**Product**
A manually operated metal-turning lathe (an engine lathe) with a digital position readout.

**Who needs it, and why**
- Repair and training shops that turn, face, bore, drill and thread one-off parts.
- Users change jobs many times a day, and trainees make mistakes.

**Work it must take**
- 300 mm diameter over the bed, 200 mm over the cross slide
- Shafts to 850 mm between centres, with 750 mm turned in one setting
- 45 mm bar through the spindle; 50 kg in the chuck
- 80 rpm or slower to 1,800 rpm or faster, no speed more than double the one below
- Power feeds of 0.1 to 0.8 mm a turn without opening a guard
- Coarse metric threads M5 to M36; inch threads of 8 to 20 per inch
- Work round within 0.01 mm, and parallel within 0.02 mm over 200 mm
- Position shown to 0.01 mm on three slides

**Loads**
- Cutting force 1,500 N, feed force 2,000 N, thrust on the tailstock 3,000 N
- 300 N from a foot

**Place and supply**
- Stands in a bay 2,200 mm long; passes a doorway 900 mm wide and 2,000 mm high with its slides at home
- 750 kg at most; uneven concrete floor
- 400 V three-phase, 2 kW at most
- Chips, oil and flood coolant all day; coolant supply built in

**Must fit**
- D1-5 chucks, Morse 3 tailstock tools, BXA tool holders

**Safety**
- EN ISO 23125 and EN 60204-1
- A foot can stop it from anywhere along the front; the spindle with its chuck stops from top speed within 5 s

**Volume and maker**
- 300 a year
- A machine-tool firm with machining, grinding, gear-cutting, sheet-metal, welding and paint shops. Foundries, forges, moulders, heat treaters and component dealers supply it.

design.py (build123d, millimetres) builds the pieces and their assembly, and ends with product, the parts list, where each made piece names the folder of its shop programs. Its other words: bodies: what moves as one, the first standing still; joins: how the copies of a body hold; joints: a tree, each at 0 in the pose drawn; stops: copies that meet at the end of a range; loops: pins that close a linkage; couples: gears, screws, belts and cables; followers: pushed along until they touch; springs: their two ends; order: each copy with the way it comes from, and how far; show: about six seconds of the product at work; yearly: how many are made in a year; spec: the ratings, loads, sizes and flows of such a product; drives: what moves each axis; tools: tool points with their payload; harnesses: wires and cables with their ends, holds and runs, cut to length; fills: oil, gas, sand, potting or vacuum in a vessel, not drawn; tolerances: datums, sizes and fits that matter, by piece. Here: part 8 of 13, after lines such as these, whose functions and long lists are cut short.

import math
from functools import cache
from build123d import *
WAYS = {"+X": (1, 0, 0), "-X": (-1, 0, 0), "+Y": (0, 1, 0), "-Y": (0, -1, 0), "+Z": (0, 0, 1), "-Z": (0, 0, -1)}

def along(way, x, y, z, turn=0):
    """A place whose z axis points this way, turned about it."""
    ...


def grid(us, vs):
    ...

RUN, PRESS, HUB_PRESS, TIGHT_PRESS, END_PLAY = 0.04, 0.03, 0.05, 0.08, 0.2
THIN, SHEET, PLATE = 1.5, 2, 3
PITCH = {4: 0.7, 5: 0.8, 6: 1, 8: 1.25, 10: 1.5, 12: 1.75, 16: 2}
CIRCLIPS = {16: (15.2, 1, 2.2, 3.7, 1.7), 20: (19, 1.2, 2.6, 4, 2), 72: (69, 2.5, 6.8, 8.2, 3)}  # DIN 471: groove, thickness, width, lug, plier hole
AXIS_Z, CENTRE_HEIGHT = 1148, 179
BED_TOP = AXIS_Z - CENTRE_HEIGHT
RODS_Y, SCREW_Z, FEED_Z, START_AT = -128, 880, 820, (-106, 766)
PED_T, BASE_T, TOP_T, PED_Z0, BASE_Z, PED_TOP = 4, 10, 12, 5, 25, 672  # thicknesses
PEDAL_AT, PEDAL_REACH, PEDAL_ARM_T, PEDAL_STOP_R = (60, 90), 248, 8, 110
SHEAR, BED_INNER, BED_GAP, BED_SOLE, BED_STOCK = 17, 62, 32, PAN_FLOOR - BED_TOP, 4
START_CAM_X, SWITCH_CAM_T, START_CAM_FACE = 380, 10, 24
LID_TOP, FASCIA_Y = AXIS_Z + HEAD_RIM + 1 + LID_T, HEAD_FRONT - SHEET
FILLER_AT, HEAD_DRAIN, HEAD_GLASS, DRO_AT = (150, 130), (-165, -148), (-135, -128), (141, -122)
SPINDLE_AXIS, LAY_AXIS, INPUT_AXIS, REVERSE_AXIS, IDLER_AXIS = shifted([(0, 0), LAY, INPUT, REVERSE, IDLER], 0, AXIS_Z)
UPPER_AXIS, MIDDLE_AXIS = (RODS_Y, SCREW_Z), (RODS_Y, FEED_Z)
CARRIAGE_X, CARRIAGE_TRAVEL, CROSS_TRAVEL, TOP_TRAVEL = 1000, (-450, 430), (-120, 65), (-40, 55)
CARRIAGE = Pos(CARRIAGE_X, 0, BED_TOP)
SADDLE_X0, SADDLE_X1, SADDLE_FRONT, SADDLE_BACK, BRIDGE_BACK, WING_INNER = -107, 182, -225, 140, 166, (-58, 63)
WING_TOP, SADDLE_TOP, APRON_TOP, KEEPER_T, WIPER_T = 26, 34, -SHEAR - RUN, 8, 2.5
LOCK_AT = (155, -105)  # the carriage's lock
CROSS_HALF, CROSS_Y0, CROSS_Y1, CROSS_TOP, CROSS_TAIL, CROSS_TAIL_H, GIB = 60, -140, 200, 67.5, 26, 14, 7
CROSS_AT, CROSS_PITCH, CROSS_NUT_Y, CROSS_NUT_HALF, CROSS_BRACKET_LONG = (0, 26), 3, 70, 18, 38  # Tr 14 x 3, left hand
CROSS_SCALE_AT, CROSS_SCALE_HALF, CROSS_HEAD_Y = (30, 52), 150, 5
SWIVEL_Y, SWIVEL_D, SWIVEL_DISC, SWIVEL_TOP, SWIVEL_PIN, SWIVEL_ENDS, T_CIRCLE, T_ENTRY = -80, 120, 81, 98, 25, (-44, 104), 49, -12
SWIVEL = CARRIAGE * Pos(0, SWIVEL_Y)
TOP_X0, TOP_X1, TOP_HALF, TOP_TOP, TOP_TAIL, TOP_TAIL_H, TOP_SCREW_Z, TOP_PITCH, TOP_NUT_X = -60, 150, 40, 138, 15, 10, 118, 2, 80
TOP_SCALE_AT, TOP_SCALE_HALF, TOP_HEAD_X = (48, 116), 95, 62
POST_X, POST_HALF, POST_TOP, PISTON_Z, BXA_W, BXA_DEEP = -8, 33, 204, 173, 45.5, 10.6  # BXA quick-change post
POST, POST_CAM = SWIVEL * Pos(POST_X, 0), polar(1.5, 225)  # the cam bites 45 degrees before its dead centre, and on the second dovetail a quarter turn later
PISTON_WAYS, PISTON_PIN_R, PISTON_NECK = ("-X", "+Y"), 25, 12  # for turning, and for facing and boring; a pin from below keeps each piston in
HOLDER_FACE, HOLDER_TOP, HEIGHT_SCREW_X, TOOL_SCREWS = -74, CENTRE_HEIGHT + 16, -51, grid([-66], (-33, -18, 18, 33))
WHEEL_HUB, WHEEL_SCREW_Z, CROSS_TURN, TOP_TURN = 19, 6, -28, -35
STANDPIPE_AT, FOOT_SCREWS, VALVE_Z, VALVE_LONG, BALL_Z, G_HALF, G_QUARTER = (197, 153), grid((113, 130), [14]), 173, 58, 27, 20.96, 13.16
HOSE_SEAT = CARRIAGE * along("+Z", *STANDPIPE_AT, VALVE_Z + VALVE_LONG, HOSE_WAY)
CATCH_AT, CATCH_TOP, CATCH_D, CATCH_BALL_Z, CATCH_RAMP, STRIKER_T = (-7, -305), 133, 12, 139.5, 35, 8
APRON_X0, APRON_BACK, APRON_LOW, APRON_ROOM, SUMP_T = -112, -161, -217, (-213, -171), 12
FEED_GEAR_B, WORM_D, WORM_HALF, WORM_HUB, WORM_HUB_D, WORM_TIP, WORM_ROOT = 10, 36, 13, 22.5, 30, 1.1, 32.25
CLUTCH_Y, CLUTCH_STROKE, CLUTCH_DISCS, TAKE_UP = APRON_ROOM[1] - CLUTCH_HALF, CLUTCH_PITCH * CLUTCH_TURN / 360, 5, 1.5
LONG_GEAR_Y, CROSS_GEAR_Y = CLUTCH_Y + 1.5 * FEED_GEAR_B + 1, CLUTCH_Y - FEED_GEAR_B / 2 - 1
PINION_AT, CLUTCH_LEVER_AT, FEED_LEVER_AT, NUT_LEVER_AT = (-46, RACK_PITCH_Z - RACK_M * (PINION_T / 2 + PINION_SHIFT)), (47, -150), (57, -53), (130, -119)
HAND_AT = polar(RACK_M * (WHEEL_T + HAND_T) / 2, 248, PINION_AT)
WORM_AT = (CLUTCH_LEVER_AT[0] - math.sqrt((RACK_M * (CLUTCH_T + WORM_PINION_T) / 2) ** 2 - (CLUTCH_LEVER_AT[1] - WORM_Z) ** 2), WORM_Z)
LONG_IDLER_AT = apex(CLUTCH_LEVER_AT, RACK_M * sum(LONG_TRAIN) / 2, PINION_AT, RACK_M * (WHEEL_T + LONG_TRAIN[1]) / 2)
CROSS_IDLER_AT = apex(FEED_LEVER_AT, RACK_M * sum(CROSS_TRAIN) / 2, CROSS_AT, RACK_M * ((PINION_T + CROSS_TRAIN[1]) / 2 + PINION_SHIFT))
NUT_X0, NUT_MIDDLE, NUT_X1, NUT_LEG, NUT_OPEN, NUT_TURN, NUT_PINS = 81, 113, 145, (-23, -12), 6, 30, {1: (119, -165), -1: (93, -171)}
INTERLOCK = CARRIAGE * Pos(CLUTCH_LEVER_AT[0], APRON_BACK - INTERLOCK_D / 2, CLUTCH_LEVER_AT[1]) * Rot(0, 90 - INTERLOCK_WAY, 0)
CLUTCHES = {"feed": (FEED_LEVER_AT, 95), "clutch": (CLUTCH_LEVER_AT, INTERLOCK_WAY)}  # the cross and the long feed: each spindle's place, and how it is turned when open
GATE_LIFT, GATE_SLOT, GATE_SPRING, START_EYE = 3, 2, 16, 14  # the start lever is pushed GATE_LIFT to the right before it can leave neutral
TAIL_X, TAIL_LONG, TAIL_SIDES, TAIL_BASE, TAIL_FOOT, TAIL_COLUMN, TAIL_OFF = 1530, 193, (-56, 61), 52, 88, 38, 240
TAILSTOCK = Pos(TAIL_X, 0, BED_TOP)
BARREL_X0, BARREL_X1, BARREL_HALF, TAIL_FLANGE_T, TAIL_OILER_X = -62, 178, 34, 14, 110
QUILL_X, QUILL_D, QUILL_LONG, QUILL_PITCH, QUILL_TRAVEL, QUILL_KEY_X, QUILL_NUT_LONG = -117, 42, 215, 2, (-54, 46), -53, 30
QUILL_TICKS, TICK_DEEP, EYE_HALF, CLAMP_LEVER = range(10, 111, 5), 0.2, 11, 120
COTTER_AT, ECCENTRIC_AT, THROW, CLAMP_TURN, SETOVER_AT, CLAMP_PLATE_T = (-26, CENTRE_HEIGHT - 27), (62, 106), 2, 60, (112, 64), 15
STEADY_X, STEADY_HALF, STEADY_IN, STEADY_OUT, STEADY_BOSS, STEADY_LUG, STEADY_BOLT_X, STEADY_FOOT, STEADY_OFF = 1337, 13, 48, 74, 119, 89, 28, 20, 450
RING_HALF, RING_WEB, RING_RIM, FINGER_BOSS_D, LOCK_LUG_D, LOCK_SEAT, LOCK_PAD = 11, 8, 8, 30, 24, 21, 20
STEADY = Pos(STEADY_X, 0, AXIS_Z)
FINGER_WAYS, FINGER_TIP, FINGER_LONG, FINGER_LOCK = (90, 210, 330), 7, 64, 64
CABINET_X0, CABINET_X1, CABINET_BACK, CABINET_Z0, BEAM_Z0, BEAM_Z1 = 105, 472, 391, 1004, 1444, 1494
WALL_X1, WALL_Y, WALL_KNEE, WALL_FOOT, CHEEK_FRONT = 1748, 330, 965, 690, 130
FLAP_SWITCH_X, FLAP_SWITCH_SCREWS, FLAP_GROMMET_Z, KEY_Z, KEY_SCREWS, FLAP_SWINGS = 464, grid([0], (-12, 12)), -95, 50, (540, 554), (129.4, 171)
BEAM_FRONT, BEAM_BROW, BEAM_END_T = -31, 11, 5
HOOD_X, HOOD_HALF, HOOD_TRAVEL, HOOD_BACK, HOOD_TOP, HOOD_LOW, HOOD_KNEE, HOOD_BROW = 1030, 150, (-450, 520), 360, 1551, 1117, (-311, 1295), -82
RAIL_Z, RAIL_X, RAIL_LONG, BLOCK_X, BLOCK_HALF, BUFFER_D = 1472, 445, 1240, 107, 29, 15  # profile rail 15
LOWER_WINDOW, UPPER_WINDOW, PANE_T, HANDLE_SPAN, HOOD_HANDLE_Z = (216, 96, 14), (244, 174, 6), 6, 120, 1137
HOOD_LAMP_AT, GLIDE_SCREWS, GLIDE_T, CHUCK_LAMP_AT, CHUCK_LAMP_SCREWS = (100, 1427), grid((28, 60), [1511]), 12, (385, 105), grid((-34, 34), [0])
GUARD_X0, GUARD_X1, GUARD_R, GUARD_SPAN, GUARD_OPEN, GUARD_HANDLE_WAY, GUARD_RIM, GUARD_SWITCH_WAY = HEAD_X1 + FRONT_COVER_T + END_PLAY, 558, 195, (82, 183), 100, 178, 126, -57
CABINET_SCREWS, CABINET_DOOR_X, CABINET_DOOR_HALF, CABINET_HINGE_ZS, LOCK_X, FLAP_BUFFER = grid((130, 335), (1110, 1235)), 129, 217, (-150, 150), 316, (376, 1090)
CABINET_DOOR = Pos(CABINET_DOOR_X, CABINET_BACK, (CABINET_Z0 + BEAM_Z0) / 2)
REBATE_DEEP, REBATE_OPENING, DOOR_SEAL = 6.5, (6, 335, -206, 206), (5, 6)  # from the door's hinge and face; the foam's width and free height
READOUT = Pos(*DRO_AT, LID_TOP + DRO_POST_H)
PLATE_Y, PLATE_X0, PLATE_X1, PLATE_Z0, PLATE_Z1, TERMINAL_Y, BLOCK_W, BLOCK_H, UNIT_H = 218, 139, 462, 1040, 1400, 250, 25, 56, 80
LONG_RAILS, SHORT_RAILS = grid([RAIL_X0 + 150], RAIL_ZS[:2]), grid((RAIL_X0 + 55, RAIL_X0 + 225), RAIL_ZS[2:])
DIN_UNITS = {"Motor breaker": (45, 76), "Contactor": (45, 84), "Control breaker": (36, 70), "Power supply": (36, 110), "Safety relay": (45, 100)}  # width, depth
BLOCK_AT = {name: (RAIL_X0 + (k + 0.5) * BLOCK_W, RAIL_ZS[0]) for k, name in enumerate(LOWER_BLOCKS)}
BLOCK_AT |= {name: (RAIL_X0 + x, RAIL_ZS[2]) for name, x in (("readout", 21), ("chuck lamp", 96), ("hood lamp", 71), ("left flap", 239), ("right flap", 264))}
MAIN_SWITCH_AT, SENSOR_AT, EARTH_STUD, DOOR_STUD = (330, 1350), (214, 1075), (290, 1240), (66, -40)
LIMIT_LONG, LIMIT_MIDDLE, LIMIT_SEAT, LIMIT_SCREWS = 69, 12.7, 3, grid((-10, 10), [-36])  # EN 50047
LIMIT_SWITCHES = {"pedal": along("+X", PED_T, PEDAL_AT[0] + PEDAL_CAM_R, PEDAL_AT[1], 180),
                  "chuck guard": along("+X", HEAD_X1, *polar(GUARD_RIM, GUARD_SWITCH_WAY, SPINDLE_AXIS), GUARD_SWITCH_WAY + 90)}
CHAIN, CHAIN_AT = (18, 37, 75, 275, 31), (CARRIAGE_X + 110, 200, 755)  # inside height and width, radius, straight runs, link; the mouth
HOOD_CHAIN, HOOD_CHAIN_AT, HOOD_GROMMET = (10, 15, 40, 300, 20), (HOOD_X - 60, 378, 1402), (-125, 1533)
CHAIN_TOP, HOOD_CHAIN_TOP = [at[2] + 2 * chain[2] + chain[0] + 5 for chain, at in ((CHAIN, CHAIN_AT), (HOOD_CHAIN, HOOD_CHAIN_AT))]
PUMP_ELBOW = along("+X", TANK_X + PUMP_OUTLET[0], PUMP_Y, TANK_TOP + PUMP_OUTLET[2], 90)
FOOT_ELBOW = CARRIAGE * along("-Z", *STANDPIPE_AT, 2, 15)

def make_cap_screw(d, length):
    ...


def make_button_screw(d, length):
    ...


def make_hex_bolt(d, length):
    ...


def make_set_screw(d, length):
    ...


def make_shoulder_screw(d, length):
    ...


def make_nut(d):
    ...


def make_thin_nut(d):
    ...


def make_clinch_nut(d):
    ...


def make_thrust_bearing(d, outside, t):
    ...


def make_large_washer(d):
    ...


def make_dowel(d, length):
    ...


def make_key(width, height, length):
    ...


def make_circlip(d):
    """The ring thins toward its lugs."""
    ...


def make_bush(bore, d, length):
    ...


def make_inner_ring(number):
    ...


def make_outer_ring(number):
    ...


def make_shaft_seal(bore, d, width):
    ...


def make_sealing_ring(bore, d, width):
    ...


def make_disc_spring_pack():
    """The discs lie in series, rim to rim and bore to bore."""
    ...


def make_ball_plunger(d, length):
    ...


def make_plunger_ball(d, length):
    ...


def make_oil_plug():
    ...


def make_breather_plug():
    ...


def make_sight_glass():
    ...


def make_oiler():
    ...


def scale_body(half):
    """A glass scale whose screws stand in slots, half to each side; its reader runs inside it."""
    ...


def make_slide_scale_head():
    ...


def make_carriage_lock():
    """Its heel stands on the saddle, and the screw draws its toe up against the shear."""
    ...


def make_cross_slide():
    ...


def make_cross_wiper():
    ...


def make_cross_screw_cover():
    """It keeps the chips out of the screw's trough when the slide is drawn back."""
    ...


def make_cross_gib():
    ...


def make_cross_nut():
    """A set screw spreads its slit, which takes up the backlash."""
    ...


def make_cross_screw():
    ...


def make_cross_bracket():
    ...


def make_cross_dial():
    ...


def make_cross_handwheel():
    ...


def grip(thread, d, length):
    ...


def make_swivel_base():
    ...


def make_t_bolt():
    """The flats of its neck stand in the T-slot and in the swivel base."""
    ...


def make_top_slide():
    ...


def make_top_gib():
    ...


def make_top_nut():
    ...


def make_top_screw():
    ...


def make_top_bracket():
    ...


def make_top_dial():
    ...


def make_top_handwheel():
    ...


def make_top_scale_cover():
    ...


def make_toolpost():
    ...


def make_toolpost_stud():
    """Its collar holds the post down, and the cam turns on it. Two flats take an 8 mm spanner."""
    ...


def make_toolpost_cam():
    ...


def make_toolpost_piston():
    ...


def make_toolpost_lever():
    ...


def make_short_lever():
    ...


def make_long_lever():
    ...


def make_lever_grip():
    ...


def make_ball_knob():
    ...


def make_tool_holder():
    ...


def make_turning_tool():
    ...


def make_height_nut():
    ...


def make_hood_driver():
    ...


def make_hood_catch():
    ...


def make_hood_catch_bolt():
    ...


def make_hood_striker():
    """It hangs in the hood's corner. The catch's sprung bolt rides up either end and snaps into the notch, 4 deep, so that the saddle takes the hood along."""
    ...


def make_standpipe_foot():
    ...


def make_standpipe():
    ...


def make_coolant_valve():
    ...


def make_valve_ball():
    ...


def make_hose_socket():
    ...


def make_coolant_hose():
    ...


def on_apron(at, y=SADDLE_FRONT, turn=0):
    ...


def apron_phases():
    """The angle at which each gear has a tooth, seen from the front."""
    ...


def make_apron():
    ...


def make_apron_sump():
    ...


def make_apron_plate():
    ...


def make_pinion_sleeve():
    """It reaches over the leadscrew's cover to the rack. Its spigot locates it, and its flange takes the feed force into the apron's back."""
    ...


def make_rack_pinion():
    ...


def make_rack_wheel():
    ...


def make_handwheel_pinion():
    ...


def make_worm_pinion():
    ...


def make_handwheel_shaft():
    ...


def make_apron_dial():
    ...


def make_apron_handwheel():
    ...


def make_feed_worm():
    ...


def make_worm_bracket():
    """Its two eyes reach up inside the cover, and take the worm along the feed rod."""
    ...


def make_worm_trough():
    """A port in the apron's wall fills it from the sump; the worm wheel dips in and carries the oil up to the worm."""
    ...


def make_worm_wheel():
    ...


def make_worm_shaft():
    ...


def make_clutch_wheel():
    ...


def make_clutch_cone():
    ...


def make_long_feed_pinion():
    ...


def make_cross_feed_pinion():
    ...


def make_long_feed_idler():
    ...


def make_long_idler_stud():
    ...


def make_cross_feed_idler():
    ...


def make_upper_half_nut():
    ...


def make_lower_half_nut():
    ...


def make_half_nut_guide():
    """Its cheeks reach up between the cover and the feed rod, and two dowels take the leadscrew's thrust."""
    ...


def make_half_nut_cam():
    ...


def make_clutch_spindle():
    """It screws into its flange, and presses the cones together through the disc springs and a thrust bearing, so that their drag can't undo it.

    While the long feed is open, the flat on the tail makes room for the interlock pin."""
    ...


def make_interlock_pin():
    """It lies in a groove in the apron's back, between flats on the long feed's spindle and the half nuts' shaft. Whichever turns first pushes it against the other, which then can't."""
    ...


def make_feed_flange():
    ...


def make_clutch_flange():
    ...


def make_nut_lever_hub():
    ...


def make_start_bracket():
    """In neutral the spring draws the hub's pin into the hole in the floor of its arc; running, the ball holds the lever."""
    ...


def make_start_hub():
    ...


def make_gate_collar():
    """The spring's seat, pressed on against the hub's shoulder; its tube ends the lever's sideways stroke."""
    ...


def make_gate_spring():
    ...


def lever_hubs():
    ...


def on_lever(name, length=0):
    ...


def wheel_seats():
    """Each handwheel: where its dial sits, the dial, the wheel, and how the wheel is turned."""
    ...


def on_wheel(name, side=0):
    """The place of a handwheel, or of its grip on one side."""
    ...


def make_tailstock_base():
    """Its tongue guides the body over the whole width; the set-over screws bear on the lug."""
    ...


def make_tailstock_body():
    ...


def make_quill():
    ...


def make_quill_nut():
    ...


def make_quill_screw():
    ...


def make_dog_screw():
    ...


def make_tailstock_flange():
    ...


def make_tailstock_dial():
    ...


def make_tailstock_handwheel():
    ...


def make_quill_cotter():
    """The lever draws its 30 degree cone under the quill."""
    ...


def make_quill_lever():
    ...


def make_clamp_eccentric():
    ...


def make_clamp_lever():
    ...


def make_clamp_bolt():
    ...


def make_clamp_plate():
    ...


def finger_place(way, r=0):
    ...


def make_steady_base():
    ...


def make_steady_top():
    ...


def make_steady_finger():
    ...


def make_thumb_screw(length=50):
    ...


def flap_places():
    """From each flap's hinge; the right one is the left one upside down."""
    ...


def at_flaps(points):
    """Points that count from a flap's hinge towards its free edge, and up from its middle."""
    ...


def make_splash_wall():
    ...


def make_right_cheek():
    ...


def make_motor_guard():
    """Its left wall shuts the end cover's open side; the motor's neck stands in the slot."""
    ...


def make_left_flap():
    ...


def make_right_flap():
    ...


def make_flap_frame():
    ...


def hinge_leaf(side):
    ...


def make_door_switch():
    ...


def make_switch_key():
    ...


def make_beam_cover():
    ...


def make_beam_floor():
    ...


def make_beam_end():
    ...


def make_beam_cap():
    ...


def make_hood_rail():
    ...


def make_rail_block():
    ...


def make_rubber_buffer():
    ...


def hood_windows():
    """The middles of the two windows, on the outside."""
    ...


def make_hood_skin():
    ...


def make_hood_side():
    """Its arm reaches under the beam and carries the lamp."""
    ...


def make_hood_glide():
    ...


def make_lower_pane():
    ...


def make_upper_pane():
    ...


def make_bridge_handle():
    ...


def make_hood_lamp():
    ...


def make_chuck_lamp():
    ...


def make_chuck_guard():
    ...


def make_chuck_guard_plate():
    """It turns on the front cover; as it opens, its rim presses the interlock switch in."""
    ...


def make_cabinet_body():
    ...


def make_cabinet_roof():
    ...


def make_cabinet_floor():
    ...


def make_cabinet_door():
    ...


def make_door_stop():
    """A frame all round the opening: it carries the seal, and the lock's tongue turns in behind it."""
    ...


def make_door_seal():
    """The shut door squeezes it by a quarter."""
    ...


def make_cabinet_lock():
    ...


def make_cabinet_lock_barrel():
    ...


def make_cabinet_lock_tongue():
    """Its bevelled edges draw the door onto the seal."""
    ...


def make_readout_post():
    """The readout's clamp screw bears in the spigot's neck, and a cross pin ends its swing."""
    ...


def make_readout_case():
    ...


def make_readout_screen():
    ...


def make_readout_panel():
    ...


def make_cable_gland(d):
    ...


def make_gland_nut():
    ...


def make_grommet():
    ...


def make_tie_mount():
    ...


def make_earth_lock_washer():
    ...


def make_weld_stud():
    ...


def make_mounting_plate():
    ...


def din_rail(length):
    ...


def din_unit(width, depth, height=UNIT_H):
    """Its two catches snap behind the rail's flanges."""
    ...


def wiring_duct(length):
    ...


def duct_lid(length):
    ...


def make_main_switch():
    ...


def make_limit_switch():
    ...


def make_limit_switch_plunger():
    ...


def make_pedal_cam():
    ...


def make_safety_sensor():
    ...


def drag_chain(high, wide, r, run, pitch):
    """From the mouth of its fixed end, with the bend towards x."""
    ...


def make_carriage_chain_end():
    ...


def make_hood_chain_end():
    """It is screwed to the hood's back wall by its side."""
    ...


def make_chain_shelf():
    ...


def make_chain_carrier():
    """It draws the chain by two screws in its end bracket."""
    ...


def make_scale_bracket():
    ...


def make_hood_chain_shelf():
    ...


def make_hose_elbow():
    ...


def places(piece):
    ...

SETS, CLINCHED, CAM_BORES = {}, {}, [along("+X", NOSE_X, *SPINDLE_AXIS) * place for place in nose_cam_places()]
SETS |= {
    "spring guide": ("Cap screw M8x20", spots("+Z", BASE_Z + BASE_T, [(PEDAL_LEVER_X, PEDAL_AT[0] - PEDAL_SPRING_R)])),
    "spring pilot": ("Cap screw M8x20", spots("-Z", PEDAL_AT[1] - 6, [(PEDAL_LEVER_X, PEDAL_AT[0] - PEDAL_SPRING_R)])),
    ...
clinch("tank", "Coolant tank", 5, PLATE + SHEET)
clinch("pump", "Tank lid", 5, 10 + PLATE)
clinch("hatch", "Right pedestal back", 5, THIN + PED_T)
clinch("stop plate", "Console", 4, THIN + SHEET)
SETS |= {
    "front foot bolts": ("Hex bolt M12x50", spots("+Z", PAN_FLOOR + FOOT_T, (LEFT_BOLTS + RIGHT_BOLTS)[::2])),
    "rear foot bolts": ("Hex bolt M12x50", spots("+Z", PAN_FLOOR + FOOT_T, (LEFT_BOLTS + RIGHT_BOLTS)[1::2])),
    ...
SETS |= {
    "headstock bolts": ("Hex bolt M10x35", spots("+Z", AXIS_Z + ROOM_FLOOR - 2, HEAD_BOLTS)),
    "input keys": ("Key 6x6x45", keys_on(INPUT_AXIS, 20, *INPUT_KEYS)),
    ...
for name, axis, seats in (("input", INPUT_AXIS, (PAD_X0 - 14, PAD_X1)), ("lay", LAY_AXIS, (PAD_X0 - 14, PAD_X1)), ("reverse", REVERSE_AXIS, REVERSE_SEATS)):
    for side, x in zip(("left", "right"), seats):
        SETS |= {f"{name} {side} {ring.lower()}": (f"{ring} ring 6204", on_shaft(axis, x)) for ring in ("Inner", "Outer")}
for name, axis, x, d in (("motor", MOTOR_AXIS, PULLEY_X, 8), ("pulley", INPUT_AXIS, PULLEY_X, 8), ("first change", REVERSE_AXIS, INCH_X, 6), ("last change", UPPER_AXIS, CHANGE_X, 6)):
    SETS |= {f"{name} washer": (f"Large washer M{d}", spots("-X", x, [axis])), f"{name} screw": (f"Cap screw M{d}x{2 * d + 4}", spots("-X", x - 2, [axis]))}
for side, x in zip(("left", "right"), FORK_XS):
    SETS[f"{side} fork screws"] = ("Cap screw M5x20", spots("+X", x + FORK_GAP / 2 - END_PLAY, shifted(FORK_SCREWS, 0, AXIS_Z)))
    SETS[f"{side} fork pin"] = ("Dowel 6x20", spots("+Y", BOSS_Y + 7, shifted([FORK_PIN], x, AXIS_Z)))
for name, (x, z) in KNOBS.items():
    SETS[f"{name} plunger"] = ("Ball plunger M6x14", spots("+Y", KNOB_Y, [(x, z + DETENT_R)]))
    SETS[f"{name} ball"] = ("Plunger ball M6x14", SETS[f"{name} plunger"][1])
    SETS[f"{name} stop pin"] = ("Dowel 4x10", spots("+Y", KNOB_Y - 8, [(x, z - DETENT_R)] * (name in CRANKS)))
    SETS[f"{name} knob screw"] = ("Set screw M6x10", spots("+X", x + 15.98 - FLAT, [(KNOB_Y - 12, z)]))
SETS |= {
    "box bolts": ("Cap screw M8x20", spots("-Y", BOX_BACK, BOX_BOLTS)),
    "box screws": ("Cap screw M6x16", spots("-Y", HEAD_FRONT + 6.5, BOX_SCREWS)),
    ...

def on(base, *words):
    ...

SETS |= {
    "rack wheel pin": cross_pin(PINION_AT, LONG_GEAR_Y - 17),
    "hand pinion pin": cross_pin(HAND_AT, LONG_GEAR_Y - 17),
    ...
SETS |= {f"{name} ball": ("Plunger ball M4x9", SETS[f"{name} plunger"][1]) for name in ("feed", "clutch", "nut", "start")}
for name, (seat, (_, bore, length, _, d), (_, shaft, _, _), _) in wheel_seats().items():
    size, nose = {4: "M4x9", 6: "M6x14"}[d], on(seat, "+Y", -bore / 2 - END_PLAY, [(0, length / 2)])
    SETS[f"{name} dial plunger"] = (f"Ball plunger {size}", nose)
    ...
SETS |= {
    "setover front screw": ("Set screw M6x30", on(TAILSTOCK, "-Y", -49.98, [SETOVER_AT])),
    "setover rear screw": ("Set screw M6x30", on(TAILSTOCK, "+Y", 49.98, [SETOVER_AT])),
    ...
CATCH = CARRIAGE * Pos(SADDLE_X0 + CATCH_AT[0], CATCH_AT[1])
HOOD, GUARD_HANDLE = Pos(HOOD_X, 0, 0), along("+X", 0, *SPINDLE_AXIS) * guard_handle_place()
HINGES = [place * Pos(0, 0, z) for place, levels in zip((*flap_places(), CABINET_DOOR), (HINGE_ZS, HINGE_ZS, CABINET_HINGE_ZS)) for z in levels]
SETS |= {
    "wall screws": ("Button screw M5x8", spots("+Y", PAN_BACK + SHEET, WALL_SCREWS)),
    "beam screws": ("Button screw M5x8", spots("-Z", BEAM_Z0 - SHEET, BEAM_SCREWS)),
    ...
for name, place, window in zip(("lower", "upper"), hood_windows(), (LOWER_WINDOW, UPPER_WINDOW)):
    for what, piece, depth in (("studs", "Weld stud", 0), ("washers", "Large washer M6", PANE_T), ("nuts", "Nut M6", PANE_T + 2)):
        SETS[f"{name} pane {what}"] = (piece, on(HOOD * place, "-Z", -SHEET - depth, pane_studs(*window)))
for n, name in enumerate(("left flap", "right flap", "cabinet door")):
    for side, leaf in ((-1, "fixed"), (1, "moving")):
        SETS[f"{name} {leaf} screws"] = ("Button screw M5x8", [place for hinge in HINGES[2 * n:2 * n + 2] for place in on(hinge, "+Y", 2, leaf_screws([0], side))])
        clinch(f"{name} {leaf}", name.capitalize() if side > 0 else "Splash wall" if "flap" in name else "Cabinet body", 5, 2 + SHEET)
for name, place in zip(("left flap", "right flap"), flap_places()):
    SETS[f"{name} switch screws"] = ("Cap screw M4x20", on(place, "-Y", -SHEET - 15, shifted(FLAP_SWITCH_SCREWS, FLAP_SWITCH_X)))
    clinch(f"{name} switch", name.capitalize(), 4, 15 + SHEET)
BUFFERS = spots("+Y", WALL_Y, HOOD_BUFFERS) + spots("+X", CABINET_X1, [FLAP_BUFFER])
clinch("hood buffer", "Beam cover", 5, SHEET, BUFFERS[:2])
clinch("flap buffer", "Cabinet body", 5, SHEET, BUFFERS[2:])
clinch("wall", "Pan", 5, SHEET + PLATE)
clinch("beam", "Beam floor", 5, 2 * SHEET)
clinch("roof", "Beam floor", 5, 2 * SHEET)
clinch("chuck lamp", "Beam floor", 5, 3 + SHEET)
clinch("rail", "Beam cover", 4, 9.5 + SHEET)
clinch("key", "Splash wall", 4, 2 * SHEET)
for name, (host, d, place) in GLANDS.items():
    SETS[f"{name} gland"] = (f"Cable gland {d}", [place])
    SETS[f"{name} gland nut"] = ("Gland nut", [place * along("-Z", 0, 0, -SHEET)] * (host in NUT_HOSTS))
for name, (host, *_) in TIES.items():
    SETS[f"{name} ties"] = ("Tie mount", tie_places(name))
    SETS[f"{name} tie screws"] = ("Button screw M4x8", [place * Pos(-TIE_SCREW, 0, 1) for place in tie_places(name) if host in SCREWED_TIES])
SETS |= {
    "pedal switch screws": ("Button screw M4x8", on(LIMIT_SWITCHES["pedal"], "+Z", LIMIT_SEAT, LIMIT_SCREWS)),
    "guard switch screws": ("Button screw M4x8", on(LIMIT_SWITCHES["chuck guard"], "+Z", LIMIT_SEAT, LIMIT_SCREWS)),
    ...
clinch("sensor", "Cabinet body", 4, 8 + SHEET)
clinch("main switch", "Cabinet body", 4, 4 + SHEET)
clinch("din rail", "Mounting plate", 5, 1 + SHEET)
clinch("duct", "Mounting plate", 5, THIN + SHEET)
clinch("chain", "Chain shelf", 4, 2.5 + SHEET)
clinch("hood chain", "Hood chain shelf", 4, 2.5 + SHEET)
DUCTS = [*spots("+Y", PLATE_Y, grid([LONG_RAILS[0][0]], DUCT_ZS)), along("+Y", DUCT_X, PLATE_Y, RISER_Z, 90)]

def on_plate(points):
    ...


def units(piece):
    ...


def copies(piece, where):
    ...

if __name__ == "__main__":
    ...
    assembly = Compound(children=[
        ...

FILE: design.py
        CARRIAGE * Pos(*LOCK_AT, APRON_TOP) * make_carriage_lock(),  # Carriage lock-1
        CARRIAGE * make_cross_slide(),  # Cross slide-1
        CARRIAGE * make_cross_gib(),  # Cross gib-1
        CARRIAGE * Pos(0, CROSS_NUT_Y, CROSS_AT[1]) * make_cross_nut(),  # Cross nut-1
        CARRIAGE * Pos(0, CROSS_Y0) * make_cross_wiper(),  # Cross wiper-1
        CARRIAGE * Pos(0, CROSS_Y1) * make_cross_screw_cover(),  # Cross screw cover-1
        on_apron(CROSS_AT, turn=CROSS_TURN) * make_cross_screw(),  # Cross screw-1
        on_apron(CROSS_AT) * make_cross_bracket(),  # Cross bracket-1
        wheel_seats()["cross"][0] * make_cross_dial(),  # Cross dial-1
        on_wheel("cross") * make_cross_handwheel(),  # Cross handwheel-1
        on_wheel("cross", -1) * grip(6, 16, 46),  # Short grip-1
        CARRIAGE * along("+X", CROSS_HALF, *CROSS_SCALE_AT) * scale_body(CROSS_SCALE_HALF),  # Cross scale-1
        CARRIAGE * along("+X", CROSS_HALF, CROSS_HEAD_Y, CROSS_SCALE_AT[1]) * make_slide_scale_head(),  # Slide scale head-1
        SWIVEL * make_swivel_base(),  # Swivel base-1
        *copies(make_t_bolt(), on(SWIVEL, "+Z", CROSS_TOP - 6, grid([0], (-T_CIRCLE, T_CIRCLE)))),  # T bolt
        SWIVEL * make_top_slide(),  # Top slide-1
        SWIVEL * make_top_gib(),  # Top gib-1
        SWIVEL * Pos(TOP_NUT_X, 0) * make_top_nut(),  # Top nut-1
        SWIVEL * along("+X", 0, 0, TOP_SCREW_Z, TOP_TURN) * make_top_screw(),  # Top screw-1
        SWIVEL * along("+X", TOP_X1, 0, TOP_SCREW_Z) * make_top_bracket(),  # Top bracket-1
        wheel_seats()["top"][0] * make_top_dial(),  # Top dial-1
        on_wheel("top") * make_top_handwheel(),  # Top handwheel-1
        *copies(grip(6, 11, 42), [on_wheel("top", side) for side in (-1, 1)]),  # Top slide grip
        SWIVEL * along("-Y", TOP_SCALE_AT[0], -TOP_HALF, TOP_SCALE_AT[1]) * scale_body(TOP_SCALE_HALF),  # Top scale-1
        SWIVEL * along("-Y", TOP_HEAD_X, -TOP_HALF, TOP_SCALE_AT[1]) * make_slide_scale_head(),  # Slide scale head-2
        SWIVEL * make_top_scale_cover(),  # Top scale cover-1
        POST * make_toolpost(),  # Toolpost-1
        POST * make_toolpost_stud(),  # Toolpost stud-1
        POST * make_toolpost_cam(),  # Toolpost cam-1
        *copies(make_toolpost_piston(), [POST * along(way, 0, 0, PISTON_Z) for way in PISTON_WAYS]),  # Toolpost piston
        on_lever("post") * make_toolpost_lever(),  # Toolpost lever-1
        POST * make_tool_holder(),  # Tool holder-1
        POST * Pos(HOLDER_FACE + 16, 0, CENTRE_HEIGHT) * make_turning_tool(),  # Turning tool-1
        POST * Pos(HEIGHT_SCREW_X, 0, POST_TOP) * make_height_nut(),  # Height nut-1
        CARRIAGE * Pos(SADDLE_X0, 0) * make_hood_driver(),  # Hood driver-1
        CARRIAGE * Pos(SADDLE_X0, 0) * make_hood_catch(),  # Hood catch-1
        CATCH * make_hood_catch_bolt(),  # Hood catch bolt-1
        CATCH * Pos(0, -STRIKER_T / 2) * make_hood_striker(),  # Hood striker-1
        CARRIAGE * make_standpipe_foot(),  # Standpipe foot-1
        CARRIAGE * Pos(*STANDPIPE_AT) * make_standpipe(),  # Standpipe-1
        CARRIAGE * Pos(*STANDPIPE_AT, VALVE_Z) * make_coolant_valve(),  # Coolant valve-1
        CARRIAGE * Pos(*STANDPIPE_AT, VALVE_Z) * make_valve_ball(),  # Valve ball-1
        CARRIAGE * Pos(*STANDPIPE_AT, VALVE_Z + VALVE_LONG) * make_hose_socket(),  # Hose socket-1
        HOSE_SEAT * make_coolant_hose(),  # Coolant hose-1
        CARRIAGE * make_apron(),  # Apron-1
        CARRIAGE * Pos(0, 0, APRON_LOW) * make_apron_sump(),  # Apron sump-1
        on_apron((12, -57)) * make_apron_plate(),  # Apron plate-1
        on_apron(PINION_AT, 0) * make_pinion_sleeve(),  # Pinion sleeve-1
        on_apron(PINION_AT, 0, 90) * make_rack_pinion(),  # Rack pinion-1
        on_apron(PINION_AT, LONG_GEAR_Y, 90) * make_rack_wheel(),  # Rack wheel-1
        on_apron(HAND_AT, LONG_GEAR_Y, 90) * make_handwheel_pinion(),  # Handwheel pinion-1
        on_apron(HAND_AT, 0, 90) * make_handwheel_shaft(),  # Handwheel shaft-1
        wheel_seats()["apron"][0] * make_apron_dial(),  # Apron dial-1
        on_wheel("apron") * make_apron_handwheel(),  # Apron handwheel-1
        *copies(grip(8, 22, 70), [on_wheel(name, -1) for name in ("apron", "tail")]),  # Long grip
        along("+X", CARRIAGE_X + WORM_AT[0], *MIDDLE_AXIS) * make_feed_worm(),  # Feed worm-1
        Pos(CARRIAGE_X + WORM_AT[0], *MIDDLE_AXIS) * make_worm_bracket(),  # Worm bracket-1
        on_apron(WORM_AT, RODS_Y + FEED_GEAR_B / 2, 90) * make_worm_wheel(),  # Worm wheel-1
        on_apron(WORM_AT, 0, 90) * make_worm_shaft(),  # Worm shaft-1
        on_apron(WORM_AT, CLUTCH_Y + FEED_GEAR_B / 2, 90) * make_worm_pinion(),  # Worm pinion-1
        *copies(make_clutch_wheel(), [on_apron(CLUTCH_LEVER_AT, CLUTCH_Y, apron_phases()["long wheel"]), on_apron(FEED_LEVER_AT, CLUTCH_Y, apron_phases()["cross wheel"]) * Rot(180, 0, 0)]),  # Clutch wheel
        on_apron(CLUTCH_LEVER_AT, CLUTCH_Y, apron_phases()["long pinion"]) * make_long_feed_pinion(),  # Long feed pinion-1
        on_apron(FEED_LEVER_AT, CLUTCH_Y, apron_phases()["cross pinion"]) * Rot(180, 0, 0) * make_cross_feed_pinion(),  # Cross feed pinion-1
        *copies(make_clutch_cone(), [on_apron(CLUTCH_LEVER_AT, CLUTCH_Y), on_apron(FEED_LEVER_AT, CLUTCH_Y) * Rot(180, 0, 0)]),  # Clutch cone
        on_apron(LONG_IDLER_AT, LONG_GEAR_Y) * make_long_feed_idler(),  # Long feed idler-1
        on_apron(LONG_IDLER_AT, 0) * make_long_idler_stud(),  # Long idler stud-1
        on_apron(CROSS_IDLER_AT, CROSS_GEAR_Y) * make_cross_feed_idler(),  # Cross feed idler-1
        Pos(CARRIAGE_X, RODS_Y, SCREW_Z + NUT_OPEN) * make_upper_half_nut(),  # Upper half nut-1
        Pos(CARRIAGE_X, RODS_Y, SCREW_Z - NUT_OPEN) * make_lower_half_nut(),  # Lower half nut-1
        CARRIAGE * make_half_nut_guide(),  # Half nut guide-1
        INTERLOCK * make_interlock_pin(),  # Interlock pin-1
        CARRIAGE * make_worm_trough(),  # Worm trough-1
        on_apron(NUT_LEVER_AT, APRON_ROOM[1] - END_PLAY) * make_half_nut_cam(),  # Half nut cam-1
        *copies(make_clutch_spindle(), [lever_hubs()[name] for name in CLUTCHES]),  # Clutch spindle
        on_apron(FEED_LEVER_AT) * make_feed_flange(),  # Feed flange-1
        on_apron(CLUTCH_LEVER_AT) * make_clutch_flange(),  # Clutch flange-1
        lever_hubs()["nut"] * make_nut_lever_hub(),  # Nut lever hub-1
        CARRIAGE * make_start_bracket(),  # Start bracket-1
        lever_hubs()["start"] * make_start_hub(),  # Start hub-1
        lever_hubs()["start"] * make_gate_collar(),  # Gate collar-1
        lever_hubs()["start"] * Pos(0, 0, -START_EYE - GATE_SPRING) * make_gate_spring(),  # Gate spring-1
        *copies(make_short_lever(), map(on_lever, ("feed", "clutch"))),  # Short lever
        *copies(make_long_lever(), map(on_lever, ("nut", "start"))),  # Long lever
        *copies(make_lever_grip(), [on_lever("feed", 14), on_lever("clutch", 14), on_lever("nut", 66), on_lever("tail", CLAMP_LEVER)]),  # Lever grip
        *copies(make_ball_knob(), [on_lever("start", 66), on_lever("post", 170)]),  # Ball knob
        TAILSTOCK * make_tailstock_base(),  # Tailstock base-1
        TAILSTOCK * make_tailstock_body(),  # Tailstock body-1
        TAILSTOCK * along("+X", QUILL_X, 0, CENTRE_HEIGHT, -90) * make_quill(),  # Quill-1
        TAILSTOCK * along("+X", QUILL_X + QUILL_LONG - QUILL_NUT_LONG, 0, CENTRE_HEIGHT) * make_quill_nut(),  # Quill nut-1
        TAILSTOCK * along("+X", 0, 0, CENTRE_HEIGHT) * make_quill_screw(),  # Quill screw-1
        TAILSTOCK * along("+X", BARREL_X1, 0, CENTRE_HEIGHT) * make_tailstock_flange(),  # Tailstock flange-1
        wheel_seats()["tail"][0] * make_tailstock_dial(),  # Tailstock dial-1
        on_wheel("tail") * make_tailstock_handwheel(),  # Tailstock handwheel-1
        TAILSTOCK * along("+Y", COTTER_AT[0], 0, COTTER_AT[1]) * make_quill_cotter(),  # Quill cotter-1
        TAILSTOCK * along("+Y", COTTER_AT[0], BARREL_HALF, COTTER_AT[1], 100) * make_quill_lever(),  # Quill lever-1
        lever_hubs()["tail"] * make_clamp_eccentric(),  # Clamp eccentric-1
        on_lever("tail") * make_clamp_lever(),  # Clamp lever-1
        TAILSTOCK * Pos(ECCENTRIC_AT[0], 0) * make_clamp_bolt(),  # Clamp bolt-1
        *copies(make_clamp_plate(), [Pos(x, 0, BED_TOP - SHEAR) for x in (TAIL_X + ECCENTRIC_AT[0], STEADY_X + STEADY_BOLT_X)]),  # Clamp plate
        STEADY * make_steady_base(),  # Steady base-1
        STEADY * make_steady_top(),  # Steady top-1
        *copies(make_steady_finger(), [STEADY * finger_place(way, FINGER_TIP) for way in FINGER_WAYS]),  # Steady finger
        *copies(make_thumb_screw(), [STEADY * finger_place(way, FINGER_TIP + FINGER_LONG + 50) for way in FINGER_WAYS]),  # Thumb screw
        STEADY * Pos(0, -STEADY_LUG, LOCK_SEAT) * make_thumb_screw(),  # Thumb screw-4
        Pos() * make_splash_wall(),  # Splash wall-1
        Pos(WALL_X1, 0, 0) * make_right_cheek(),  # Right cheek-1
        Pos() * make_motor_guard(),  # Motor guard-1
        flap_places()[0] * make_left_flap(),  # Left flap-1
        flap_places()[1] * make_right_flap(),  # Right flap-1
        *copies(make_flap_frame(), flap_places()),  # Flap frame
        *copies(hinge_leaf(-1), HINGES),  # Hinge fixed leaf
        *copies(hinge_leaf(1), HINGES),  # Hinge moving leaf
        *copies(make_door_switch(), [Pos(x, WALL_Y - SHEET, z) for x, z in at_flaps([(FLAP_SWITCH_X, 0)])]),  # Door switch
        *copies(make_switch_key(), [Pos(0, 0, KEY_Z) * place for place in flap_places()]),  # Switch key
        Pos() * make_beam_cover(),  # Beam cover-1
        Pos() * make_beam_floor(),  # Beam floor-1
        *copies(make_beam_end(), [Pos(x, 0, 0) for x in (CABINET_X0 + SHEET, WALL_X1 - BEAM_END_T)]),  # Beam end
        *copies(make_beam_cap(), [Pos(x, 0, 0) for x in (CABINET_X0, WALL_X1)]),  # Beam cap
        Pos(0, WALL_Y, RAIL_Z) * make_hood_rail(),  # Hood rail-1
        *copies(make_rail_block(), [HOOD * Pos(x, WALL_Y, RAIL_Z) for x in (-BLOCK_X, BLOCK_X)]),  # Rail block
        *copies(make_rubber_buffer(), BUFFERS),  # Rubber buffer
        HOOD * make_hood_skin(),  # Hood skin-1
        *copies(make_hood_side(), [HOOD * Pos(x, 0, 0) for x in (-HOOD_HALF, HOOD_HALF - SHEET)]),  # Hood side
        *copies(make_hood_glide(), [HOOD * Pos(x, 0, 0) for x in (SHEET - HOOD_HALF, HOOD_HALF - SHEET - GLIDE_T)]),  # Hood glide
        HOOD * hood_windows()[0] * make_lower_pane(),  # Lower pane-1
        HOOD * hood_windows()[1] * make_upper_pane(),  # Upper pane-1
        *copies(make_bridge_handle(), [along("-Y", HOOD_X, HOOD_KNEE[0], HOOD_HANDLE_Z), GUARD_HANDLE]),  # Bridge handle
        Pos(HOOD_X, *HOOD_LAMP_AT) * make_hood_lamp(),  # Hood lamp-1
        Pos(*CHUCK_LAMP_AT, BEAM_Z0) * make_chuck_lamp(),  # Chuck lamp-1
        along("+X", 0, *SPINDLE_AXIS) * make_chuck_guard(),  # Chuck guard-1
        along("+X", GUARD_X0, *SPINDLE_AXIS) * make_chuck_guard_plate(),  # Chuck guard plate-1
        Pos() * make_cabinet_body(),  # Cabinet body-1
        Pos() * make_cabinet_roof(),  # Cabinet roof-1
        Pos() * make_cabinet_floor(),  # Cabinet floor-1
        CABINET_DOOR * make_cabinet_door(),  # Cabinet door-1
        CABINET_DOOR * Pos(0, -REBATE_DEEP) * make_door_stop(),  # Door stop-1
        CABINET_DOOR * Pos(0, -REBATE_DEEP) * make_door_seal(),  # Door seal-1
        CABINET_DOOR * along("+Y", LOCK_X, 0, 0) * make_cabinet_lock(),  # Cabinet lock-1
        CABINET_DOOR * along("+Y", LOCK_X, 0, 0) * make_cabinet_lock_barrel(),  # Cabinet lock barrel-1
        CABINET_DOOR * along("+Y", LOCK_X, 0, 0) * make_cabinet_lock_tongue(),  # Cabinet lock tongue-1
        Pos(*DRO_AT, LID_TOP) * make_readout_post(),  # Readout post-1
        READOUT * make_readout_case(),  # Readout case-1
        READOUT * make_readout_panel(),  # Readout panel-1
        READOUT * make_readout_screen(),  # Readout screen-1
        Pos() * make_mounting_plate(),  # Mounting plate-1
        *copies(din_rail(300), on_plate(LONG_RAILS)),  # Din rail
        *copies(din_rail(110), on_plate(SHORT_RAILS)),  # Short din rail
        *copies(din_unit(BLOCK_W, 54, BLOCK_H), on_plate(BLOCK_AT.values())),  # Terminal block
        *copies(din_unit(*DIN_UNITS["Motor breaker"]), units("Motor breaker")),  # Motor breaker
        *copies(din_unit(*DIN_UNITS["Contactor"]), units("Contactor")),  # Contactor
        *copies(din_unit(*DIN_UNITS["Control breaker"]), units("Control breaker")),  # Control breaker
        *copies(din_unit(*DIN_UNITS["Power supply"]), units("Power supply")),  # Power supply
        *copies(din_unit(*DIN_UNITS["Safety relay"]), units("Safety relay")),  # Safety relay
        *copies(wiring_duct(300), DUCTS),  # Wiring duct
        *copies(duct_lid(300), DUCTS),  # Wiring duct lid
        along("-X", CABINET_X0, *MAIN_SWITCH_AT) * make_main_switch(),  # Main switch-1
        *copies(make_limit_switch(), LIMIT_SWITCHES.values()),  # Limit switch
        *copies(make_limit_switch_plunger(), LIMIT_SWITCHES.values()),  # Limit switch plunger

        along("+X", PED_T + LIMIT_MIDDLE - SWITCH_CAM_T / 2, *PEDAL_AT) * make_pedal_cam(),  # Pedal cam-1
        Pos(CABINET_X0, 0, 0) * make_safety_sensor(),  # Safety sensor-1
        along("+Z", *CHAIN_AT, 180) * drag_chain(*CHAIN),  # Carriage chain-1
        Pos(*HOOD_CHAIN_AT) * drag_chain(*HOOD_CHAIN),  # Hood chain-1
        Pos() * make_chain_shelf(),  # Chain shelf-1
        CARRIAGE * make_chain_carrier(),  # Chain carrier-1
        CARRIAGE * make_scale_bracket(),  # Scale bracket-1
        Pos() * make_hood_chain_shelf(),  # Hood chain shelf-1
        along("+Z", *CHAIN_AT[:2], CHAIN_TOP, 180) * make_carriage_chain_end(),  # Carriage chain end-1
        Pos(*HOOD_CHAIN_AT[:2], HOOD_CHAIN_TOP) * make_hood_chain_end(),  # Hood chain end-1
        *copies(make_hose_elbow(), [PUMP_ELBOW, FOOT_ELBOW]),  # Hose elbow
        *copies(make_ball_plunger(4, 9), places("Ball plunger M4x9")),  # Ball plunger M4x9
        *copies(make_ball_plunger(6, 14), places("Ball plunger M6x14")),  # Ball plunger M6x14
        *copies(make_breather_plug(), places("Breather plug")),  # Breather plug
        *copies(make_bush(16, 22, 12), places("Bush 16x22x12")),  # Bush 16x22x12
        *copies(make_bush(16, 22, 16), places("Bush 16x22x16")),  # Bush 16x22x16
        *copies(make_button_screw(4, 8), places("Button screw M4x8")),  # Button screw M4x8
        *copies(make_button_screw(5, 8), places("Button screw M5x8")),  # Button screw M5x8
        *copies(make_button_screw(8, 12), places("Button screw M8x12")),  # Button screw M8x12
        *copies(make_cable_gland(5), places("Cable gland 5")),  # Cable gland 5
        *copies(make_cable_gland(8), places("Cable gland 8")),  # Cable gland 8
        *copies(make_cable_gland(12), places("Cable gland 12")),  # Cable gland 12
        *copies(make_cap_screw(4, 20), places("Cap screw M4x20")),  # Cap screw M4x20
        *copies(make_cap_screw(5, 20), places("Cap screw M5x20")),  # Cap screw M5x20
        *copies(make_cap_screw(6, 16), places("Cap screw M6x16")),  # Cap screw M6x16
        *copies(make_cap_screw(6, 20), places("Cap screw M6x20")),  # Cap screw M6x20
        *copies(make_cap_screw(6, 40), places("Cap screw M6x40")),  # Cap screw M6x40
        *copies(make_cap_screw(8, 20), places("Cap screw M8x20")),  # Cap screw M8x20
        *copies(make_cap_screw(8, 50), places("Cap screw M8x50")),  # Cap screw M8x50
        *copies(make_circlip(16), places("Circlip 16")),  # Circlip 16
        *copies(make_circlip(20), places("Circlip 20")),  # Circlip 20
        *copies(make_circlip(72), places("Circlip 72")),  # Circlip 72
        *copies(make_clinch_nut(4), places("Clinch nut M4")),  # Clinch nut M4
        *copies(make_clinch_nut(5), places("Clinch nut M5")),  # Clinch nut M5
        *copies(make_disc_spring_pack(), places("Disc spring pack")),  # Disc spring pack
        *copies(make_dowel(4, 10), places("Dowel 4x10")),  # Dowel 4x10
        *copies(make_dowel(4, 28), places("Dowel 4x28")),  # Dowel 4x28
        *copies(make_dowel(6, 10), places("Dowel 6x10")),  # Dowel 6x10
        *copies(make_dowel(6, 20), places("Dowel 6x20")),  # Dowel 6x20
        *copies(make_dowel(6, 30), places("Dowel 6x30")),  # Dowel 6x30
        *copies(make_dowel(6, 55), places("Dowel 6x55")),  # Dowel 6x55
        *copies(make_dowel(10, 32), places("Dowel 10x32")),  # Dowel 10x32
        *copies(make_dowel(10, 60), places("Dowel 10x60")),  # Dowel 10x60
        *copies(make_earth_lock_washer(), places("Earth lock washer")),  # Earth lock washer
        *copies(make_gland_nut(), places("Gland nut")),  # Gland nut
        *copies(make_grommet(), places("Grommet")),  # Grommet
        *copies(make_hex_bolt(10, 35), places("Hex bolt M10x35")),  # Hex bolt M10x35
        *copies(make_hex_bolt(12, 50), places("Hex bolt M12x50")),  # Hex bolt M12x50
        *copies(make_inner_ring(6204), places("Inner ring 6204")),  # Inner ring 6204
        *copies(make_key(5, 5, 10), places("Key 5x5x10")),  # Key 5x5x10
        *copies(make_key(5, 5, 40), places("Key 5x5x40")),  # Key 5x5x40
        *copies(make_key(6, 6, 45), places("Key 6x6x45")),  # Key 6x6x45
        *copies(make_key(8, 7, 140), places("Key 8x7x140")),  # Key 8x7x140
        *copies(make_key(12, 8, 22), places("Key 12x8x22")),  # Key 12x8x22
        *copies(make_key(12, 8, 70), places("Key 12x8x70")),  # Key 12x8x70
        *copies(make_large_washer(6), places("Large washer M6")),  # Large washer M6
        *copies(make_large_washer(8), places("Large washer M8")),  # Large washer M8
        *copies(make_nut(6), places("Nut M6")),  # Nut M6
        *copies(make_nut(8), places("Nut M8")),  # Nut M8
        *copies(make_nut(12), places("Nut M12")),  # Nut M12
        *copies(make_oil_plug(), places("Oil plug")),  # Oil plug
        *copies(make_oiler(), places("Oiler")),  # Oiler
        *copies(make_outer_ring(6204), places("Outer ring 6204")),  # Outer ring 6204
        *copies(make_plunger_ball(4, 9), places("Plunger ball M4x9")),  # Plunger ball M4x9
        *copies(make_plunger_ball(6, 14), places("Plunger ball M6x14")),  # Plunger ball M6x14
        *copies(make_sealing_ring(16, 22, 3), places("Sealing ring 16x22x3")),  # Sealing ring 16x22x3
        *copies(make_set_screw(6, 10), places("Set screw M6x10")),  # Set screw M6x10
        *copies(make_set_screw(6, 30), places("Set screw M6x30")),  # Set screw M6x30
        *copies(make_dog_screw(), places("Dog screw")),  # Dog screw
        *copies(make_shaft_seal(20, 35, 7), places("Shaft seal 20x35x7")),  # Shaft seal 20x35x7
        *copies(make_shoulder_screw(8, 6), places("Shoulder screw 8x6")),  # Shoulder screw 8x6
        *copies(make_sight_glass(), places("Sight glass")),  # Sight glass
        *copies(make_thin_nut(12), places("Thin nut M12")),  # Thin nut M12
        *copies(make_thrust_bearing(12, 26, 4), places("Thrust bearing 12x26x4")),  # Thrust bearing 12x26x4
        *copies(make_tie_mount(), places("Tie mount")),  # Tie mount
        *copies(make_weld_stud(), places("Weld stud")),  # Weld stud
        *copies(make_bush(16, 18, 15), places("Wrapped bush 16x18x15")),  # Wrapped bush 16x18x15
    ])


# ---- The product: pieces, bodies, joins, joints and the order of assembly

S235, DC01, C45, CRMO, FREE = "mild steel S235", "steel DC01", "steel C45", "alloy steel 42CrMo4", "free-cutting steel 11SMnPb30"
IRON, BED_IRON, BRONZE, ALUMINIUM, NBR = "cast iron", "cast iron GJL-300", "bronze CuSn12", "aluminium 6061-T6", "rubber NBR"
WHITE, BLUE, BLACK, BLACKENED, ZINC, RED = "#e2e3e1 paint", "#0878b8 paint", "black paint", "blackened steel", "zinc steel", "#e0452f plastic"
BODIES, JOINS, JOINTS, STOPS, LOOPS, COUPLES, FOLLOWERS, SPRINGS, ORDER = {"frame": []}, [], [], [], [], [], [], [], []


def made(material, finish, *names, **words):
    return {name: {"folder": name.lower().replace(" ", "_"), "material": material, "finish": finish, **words} for name in names}


def bought(name, what, material, finish, grams=None, **words):
    return {name: {"bought": what, "material": material, "finish": finish, **({"grams": grams} if grams else {}), **words}}


def thread(is_male, d, pitch, a, b):
    """A thread between two points, or two heights on the piece's z axis."""
    start, end = [(0, 0, p) if isinstance(p, (int, float)) else p for p in (a, b)]
    return {"male": is_male, "d": d, "pitch": pitch, "from": start, "to": end}


def male(*sizes):
    return thread(True, *sizes)


def female(*sizes):
    return thread(False, *sizes)


def standard(name):
    """The entry of a standard part whose name ends in its size."""
    kind, _, size = name.rpartition(" ")
    norms = {"Cap screw": "ISO4762", "Button screw": "ISO7380", "Hex bolt": "ISO4017", "Set screw": "ISO4026", "Nut": "ISO4032", "Thin nut": "ISO4035", "Dowel": "ISO2338",
             "Clinch nut": "CLINCH", "Inner ring": "BEARING", "Outer ring": "BEARING"}
    if kind in norms:
        return {name: {"bought": f"{norms[kind]} {size}"}}
    if kind == "Circlip":
        return bought(name, f"shaft circlip DIN 471 {size} x {CIRCLIPS[int(size)][1]}, groove {CIRCLIPS[int(size)][0]}", "spring steel", BLACKENED, flexible=True)
    if kind == "Plunger ball":
        return bought(name, f"sprung ball plunger {size}", "steel", "ground steel")
    if kind in ("Ball plunger", "Shoulder screw"):
        d, length = map(int, size.lstrip("M").split("x"))
        if kind == "Ball plunger":
            return bought(name, f"sprung ball plunger {size}", "steel", BLACKENED, threads=[male(d, PITCH[d], -length, 0)])
        return bought(name, f"shoulder screw ISO 7379 {size}", "steel", BLACKENED, threads=[male(d - 2, PITCH[d - 2], -length - d - 3, -length)])
    others = {"Key": ("parallel key DIN 6885 A", C45, "steel"), "Bush": ("sintered bronze bush", "sintered bronze", "bronze"),
              "Thrust bearing": ("needle thrust bearing AXK with its two washers", "bearing steel 100Cr6", "ground steel"),
              "Wrapped bush": ("wrapped composite bush", "mild steel strip with sintered bronze and PTFE lining", "tin-plated steel"),
              "Sealing ring": ("lip sealing ring G, NBR,", NBR, "black rubber"),
              "Large washer": ("large washer ISO 7093", "steel", ZINC), "Shaft seal": ("radial shaft seal NBR", NBR, "black rubber")}
    return bought(name, f"{others[kind][0]} {size}", *others[kind][1:]) if kind in others else {}


def each(piece, last, first=1):
    return [f"{piece}-{n}" for n in range(first, last + 1)]


def named(*items):
    """The copies that these stand for: a set of standard parts, a copy, a group, or a piece's first copy."""
    copies = []
    for item in items:
        if item in SETS:
            piece, group = SETS[item]
            before = sum(len(SETS[other][1]) for other in list(SETS)[:list(SETS).index(item)] if SETS[other][0] == piece)
            copies += each(piece, before + len(group), before + 1)
        else:
            copies.append(item if item[0] == "@" or item.rpartition("-")[2].isdigit() else f"{item}-1")
    return copies


def join(kind, base, *others):
    JOINS.extend([copy, named(base)[0], kind] for copy in named(*others))


def joint(name, kind, on, at, way, *copies, **words):
    """A joint, and the body of the same name that it moves."""
    BODIES[name] = named(*copies)
    if isinstance(words.get("holds_by"), tuple):
        words["holds_by"] = named(*words["holds_by"])
    JOINTS.append({"name": name, "type": kind, "on": on, "moves": name, "at": at, "axis": WAYS.get(way, way), **words})


def detent(name, body, face):
    """The sprung ball of a plunger, which rides on a face and drops into its holes."""
    place = SETS[f"{name} ball"][1][0]
    joint(f"{name} detent", "slide", body, place.position, tuple(-place.z_axis.direction), f"{name} ball", range=[0, 1])
    FOLLOWERS.append({"joint": f"{name} detent", "between": named(f"{name} ball", face), "toward": -1})


def stops(name, ends, *pair):
    STOPS.extend({"joint": name, "at": end, "between": named(*pair)} for end in ends)


def couple(follows, drive, ratio, *pair, **words):
    COUPLES.append({"follows": follows, "drive": drive, **({"ratio": ratio} if ratio else {}), "between": named(*pair), **words})


def put(way, *items):
    """A step. way: the moves from the place outward, such as "+Z 40, -Y 200"; "+X 4 -Z 3" is one slanted move."""
    moves = [sum((Vector(WAYS[word]) * float(travel) for word, travel in zip(words[::2], words[1::2])), Vector()) for words in map(str.split, way.split(","))]
    if len(moves) == 1:
        return {"put": named(*items), "from": moves[0].normalized(), "travel": moves[0].length}
    return {"put": named(*items), "path": moves}


def slid(place, travel, *items):
    """A step along a place's own z axis."""
    return {"put": named(*items), "from": list(place.z_axis.direction * math.copysign(1, travel)), "travel": abs(travel)}


def screwed(name):
    """A set of screws, plugs or nuts goes in along its axis."""
    piece, group = SETS[name]
    length = piece.rpartition("x")[2]
    return slid(group[0], (int(length) if length.isdigit() else 12) + 2, name)


def nuts_in(sheet):
    return [name for name in CLINCHED if CLINCHED[name] == sheet]


def clinched(sheet):
    """The steps that press a sheet's nuts in."""
    return [slid(SETS[name][1][0], 3, name) for name in nuts_in(sheet)]


def bushed(name):
    """The steps that press a pair of bushes into the two ends of a loose gear."""
    return [put(f"{way} 20", copy) for way, copy in zip(("-X", "+X"), named(name))]
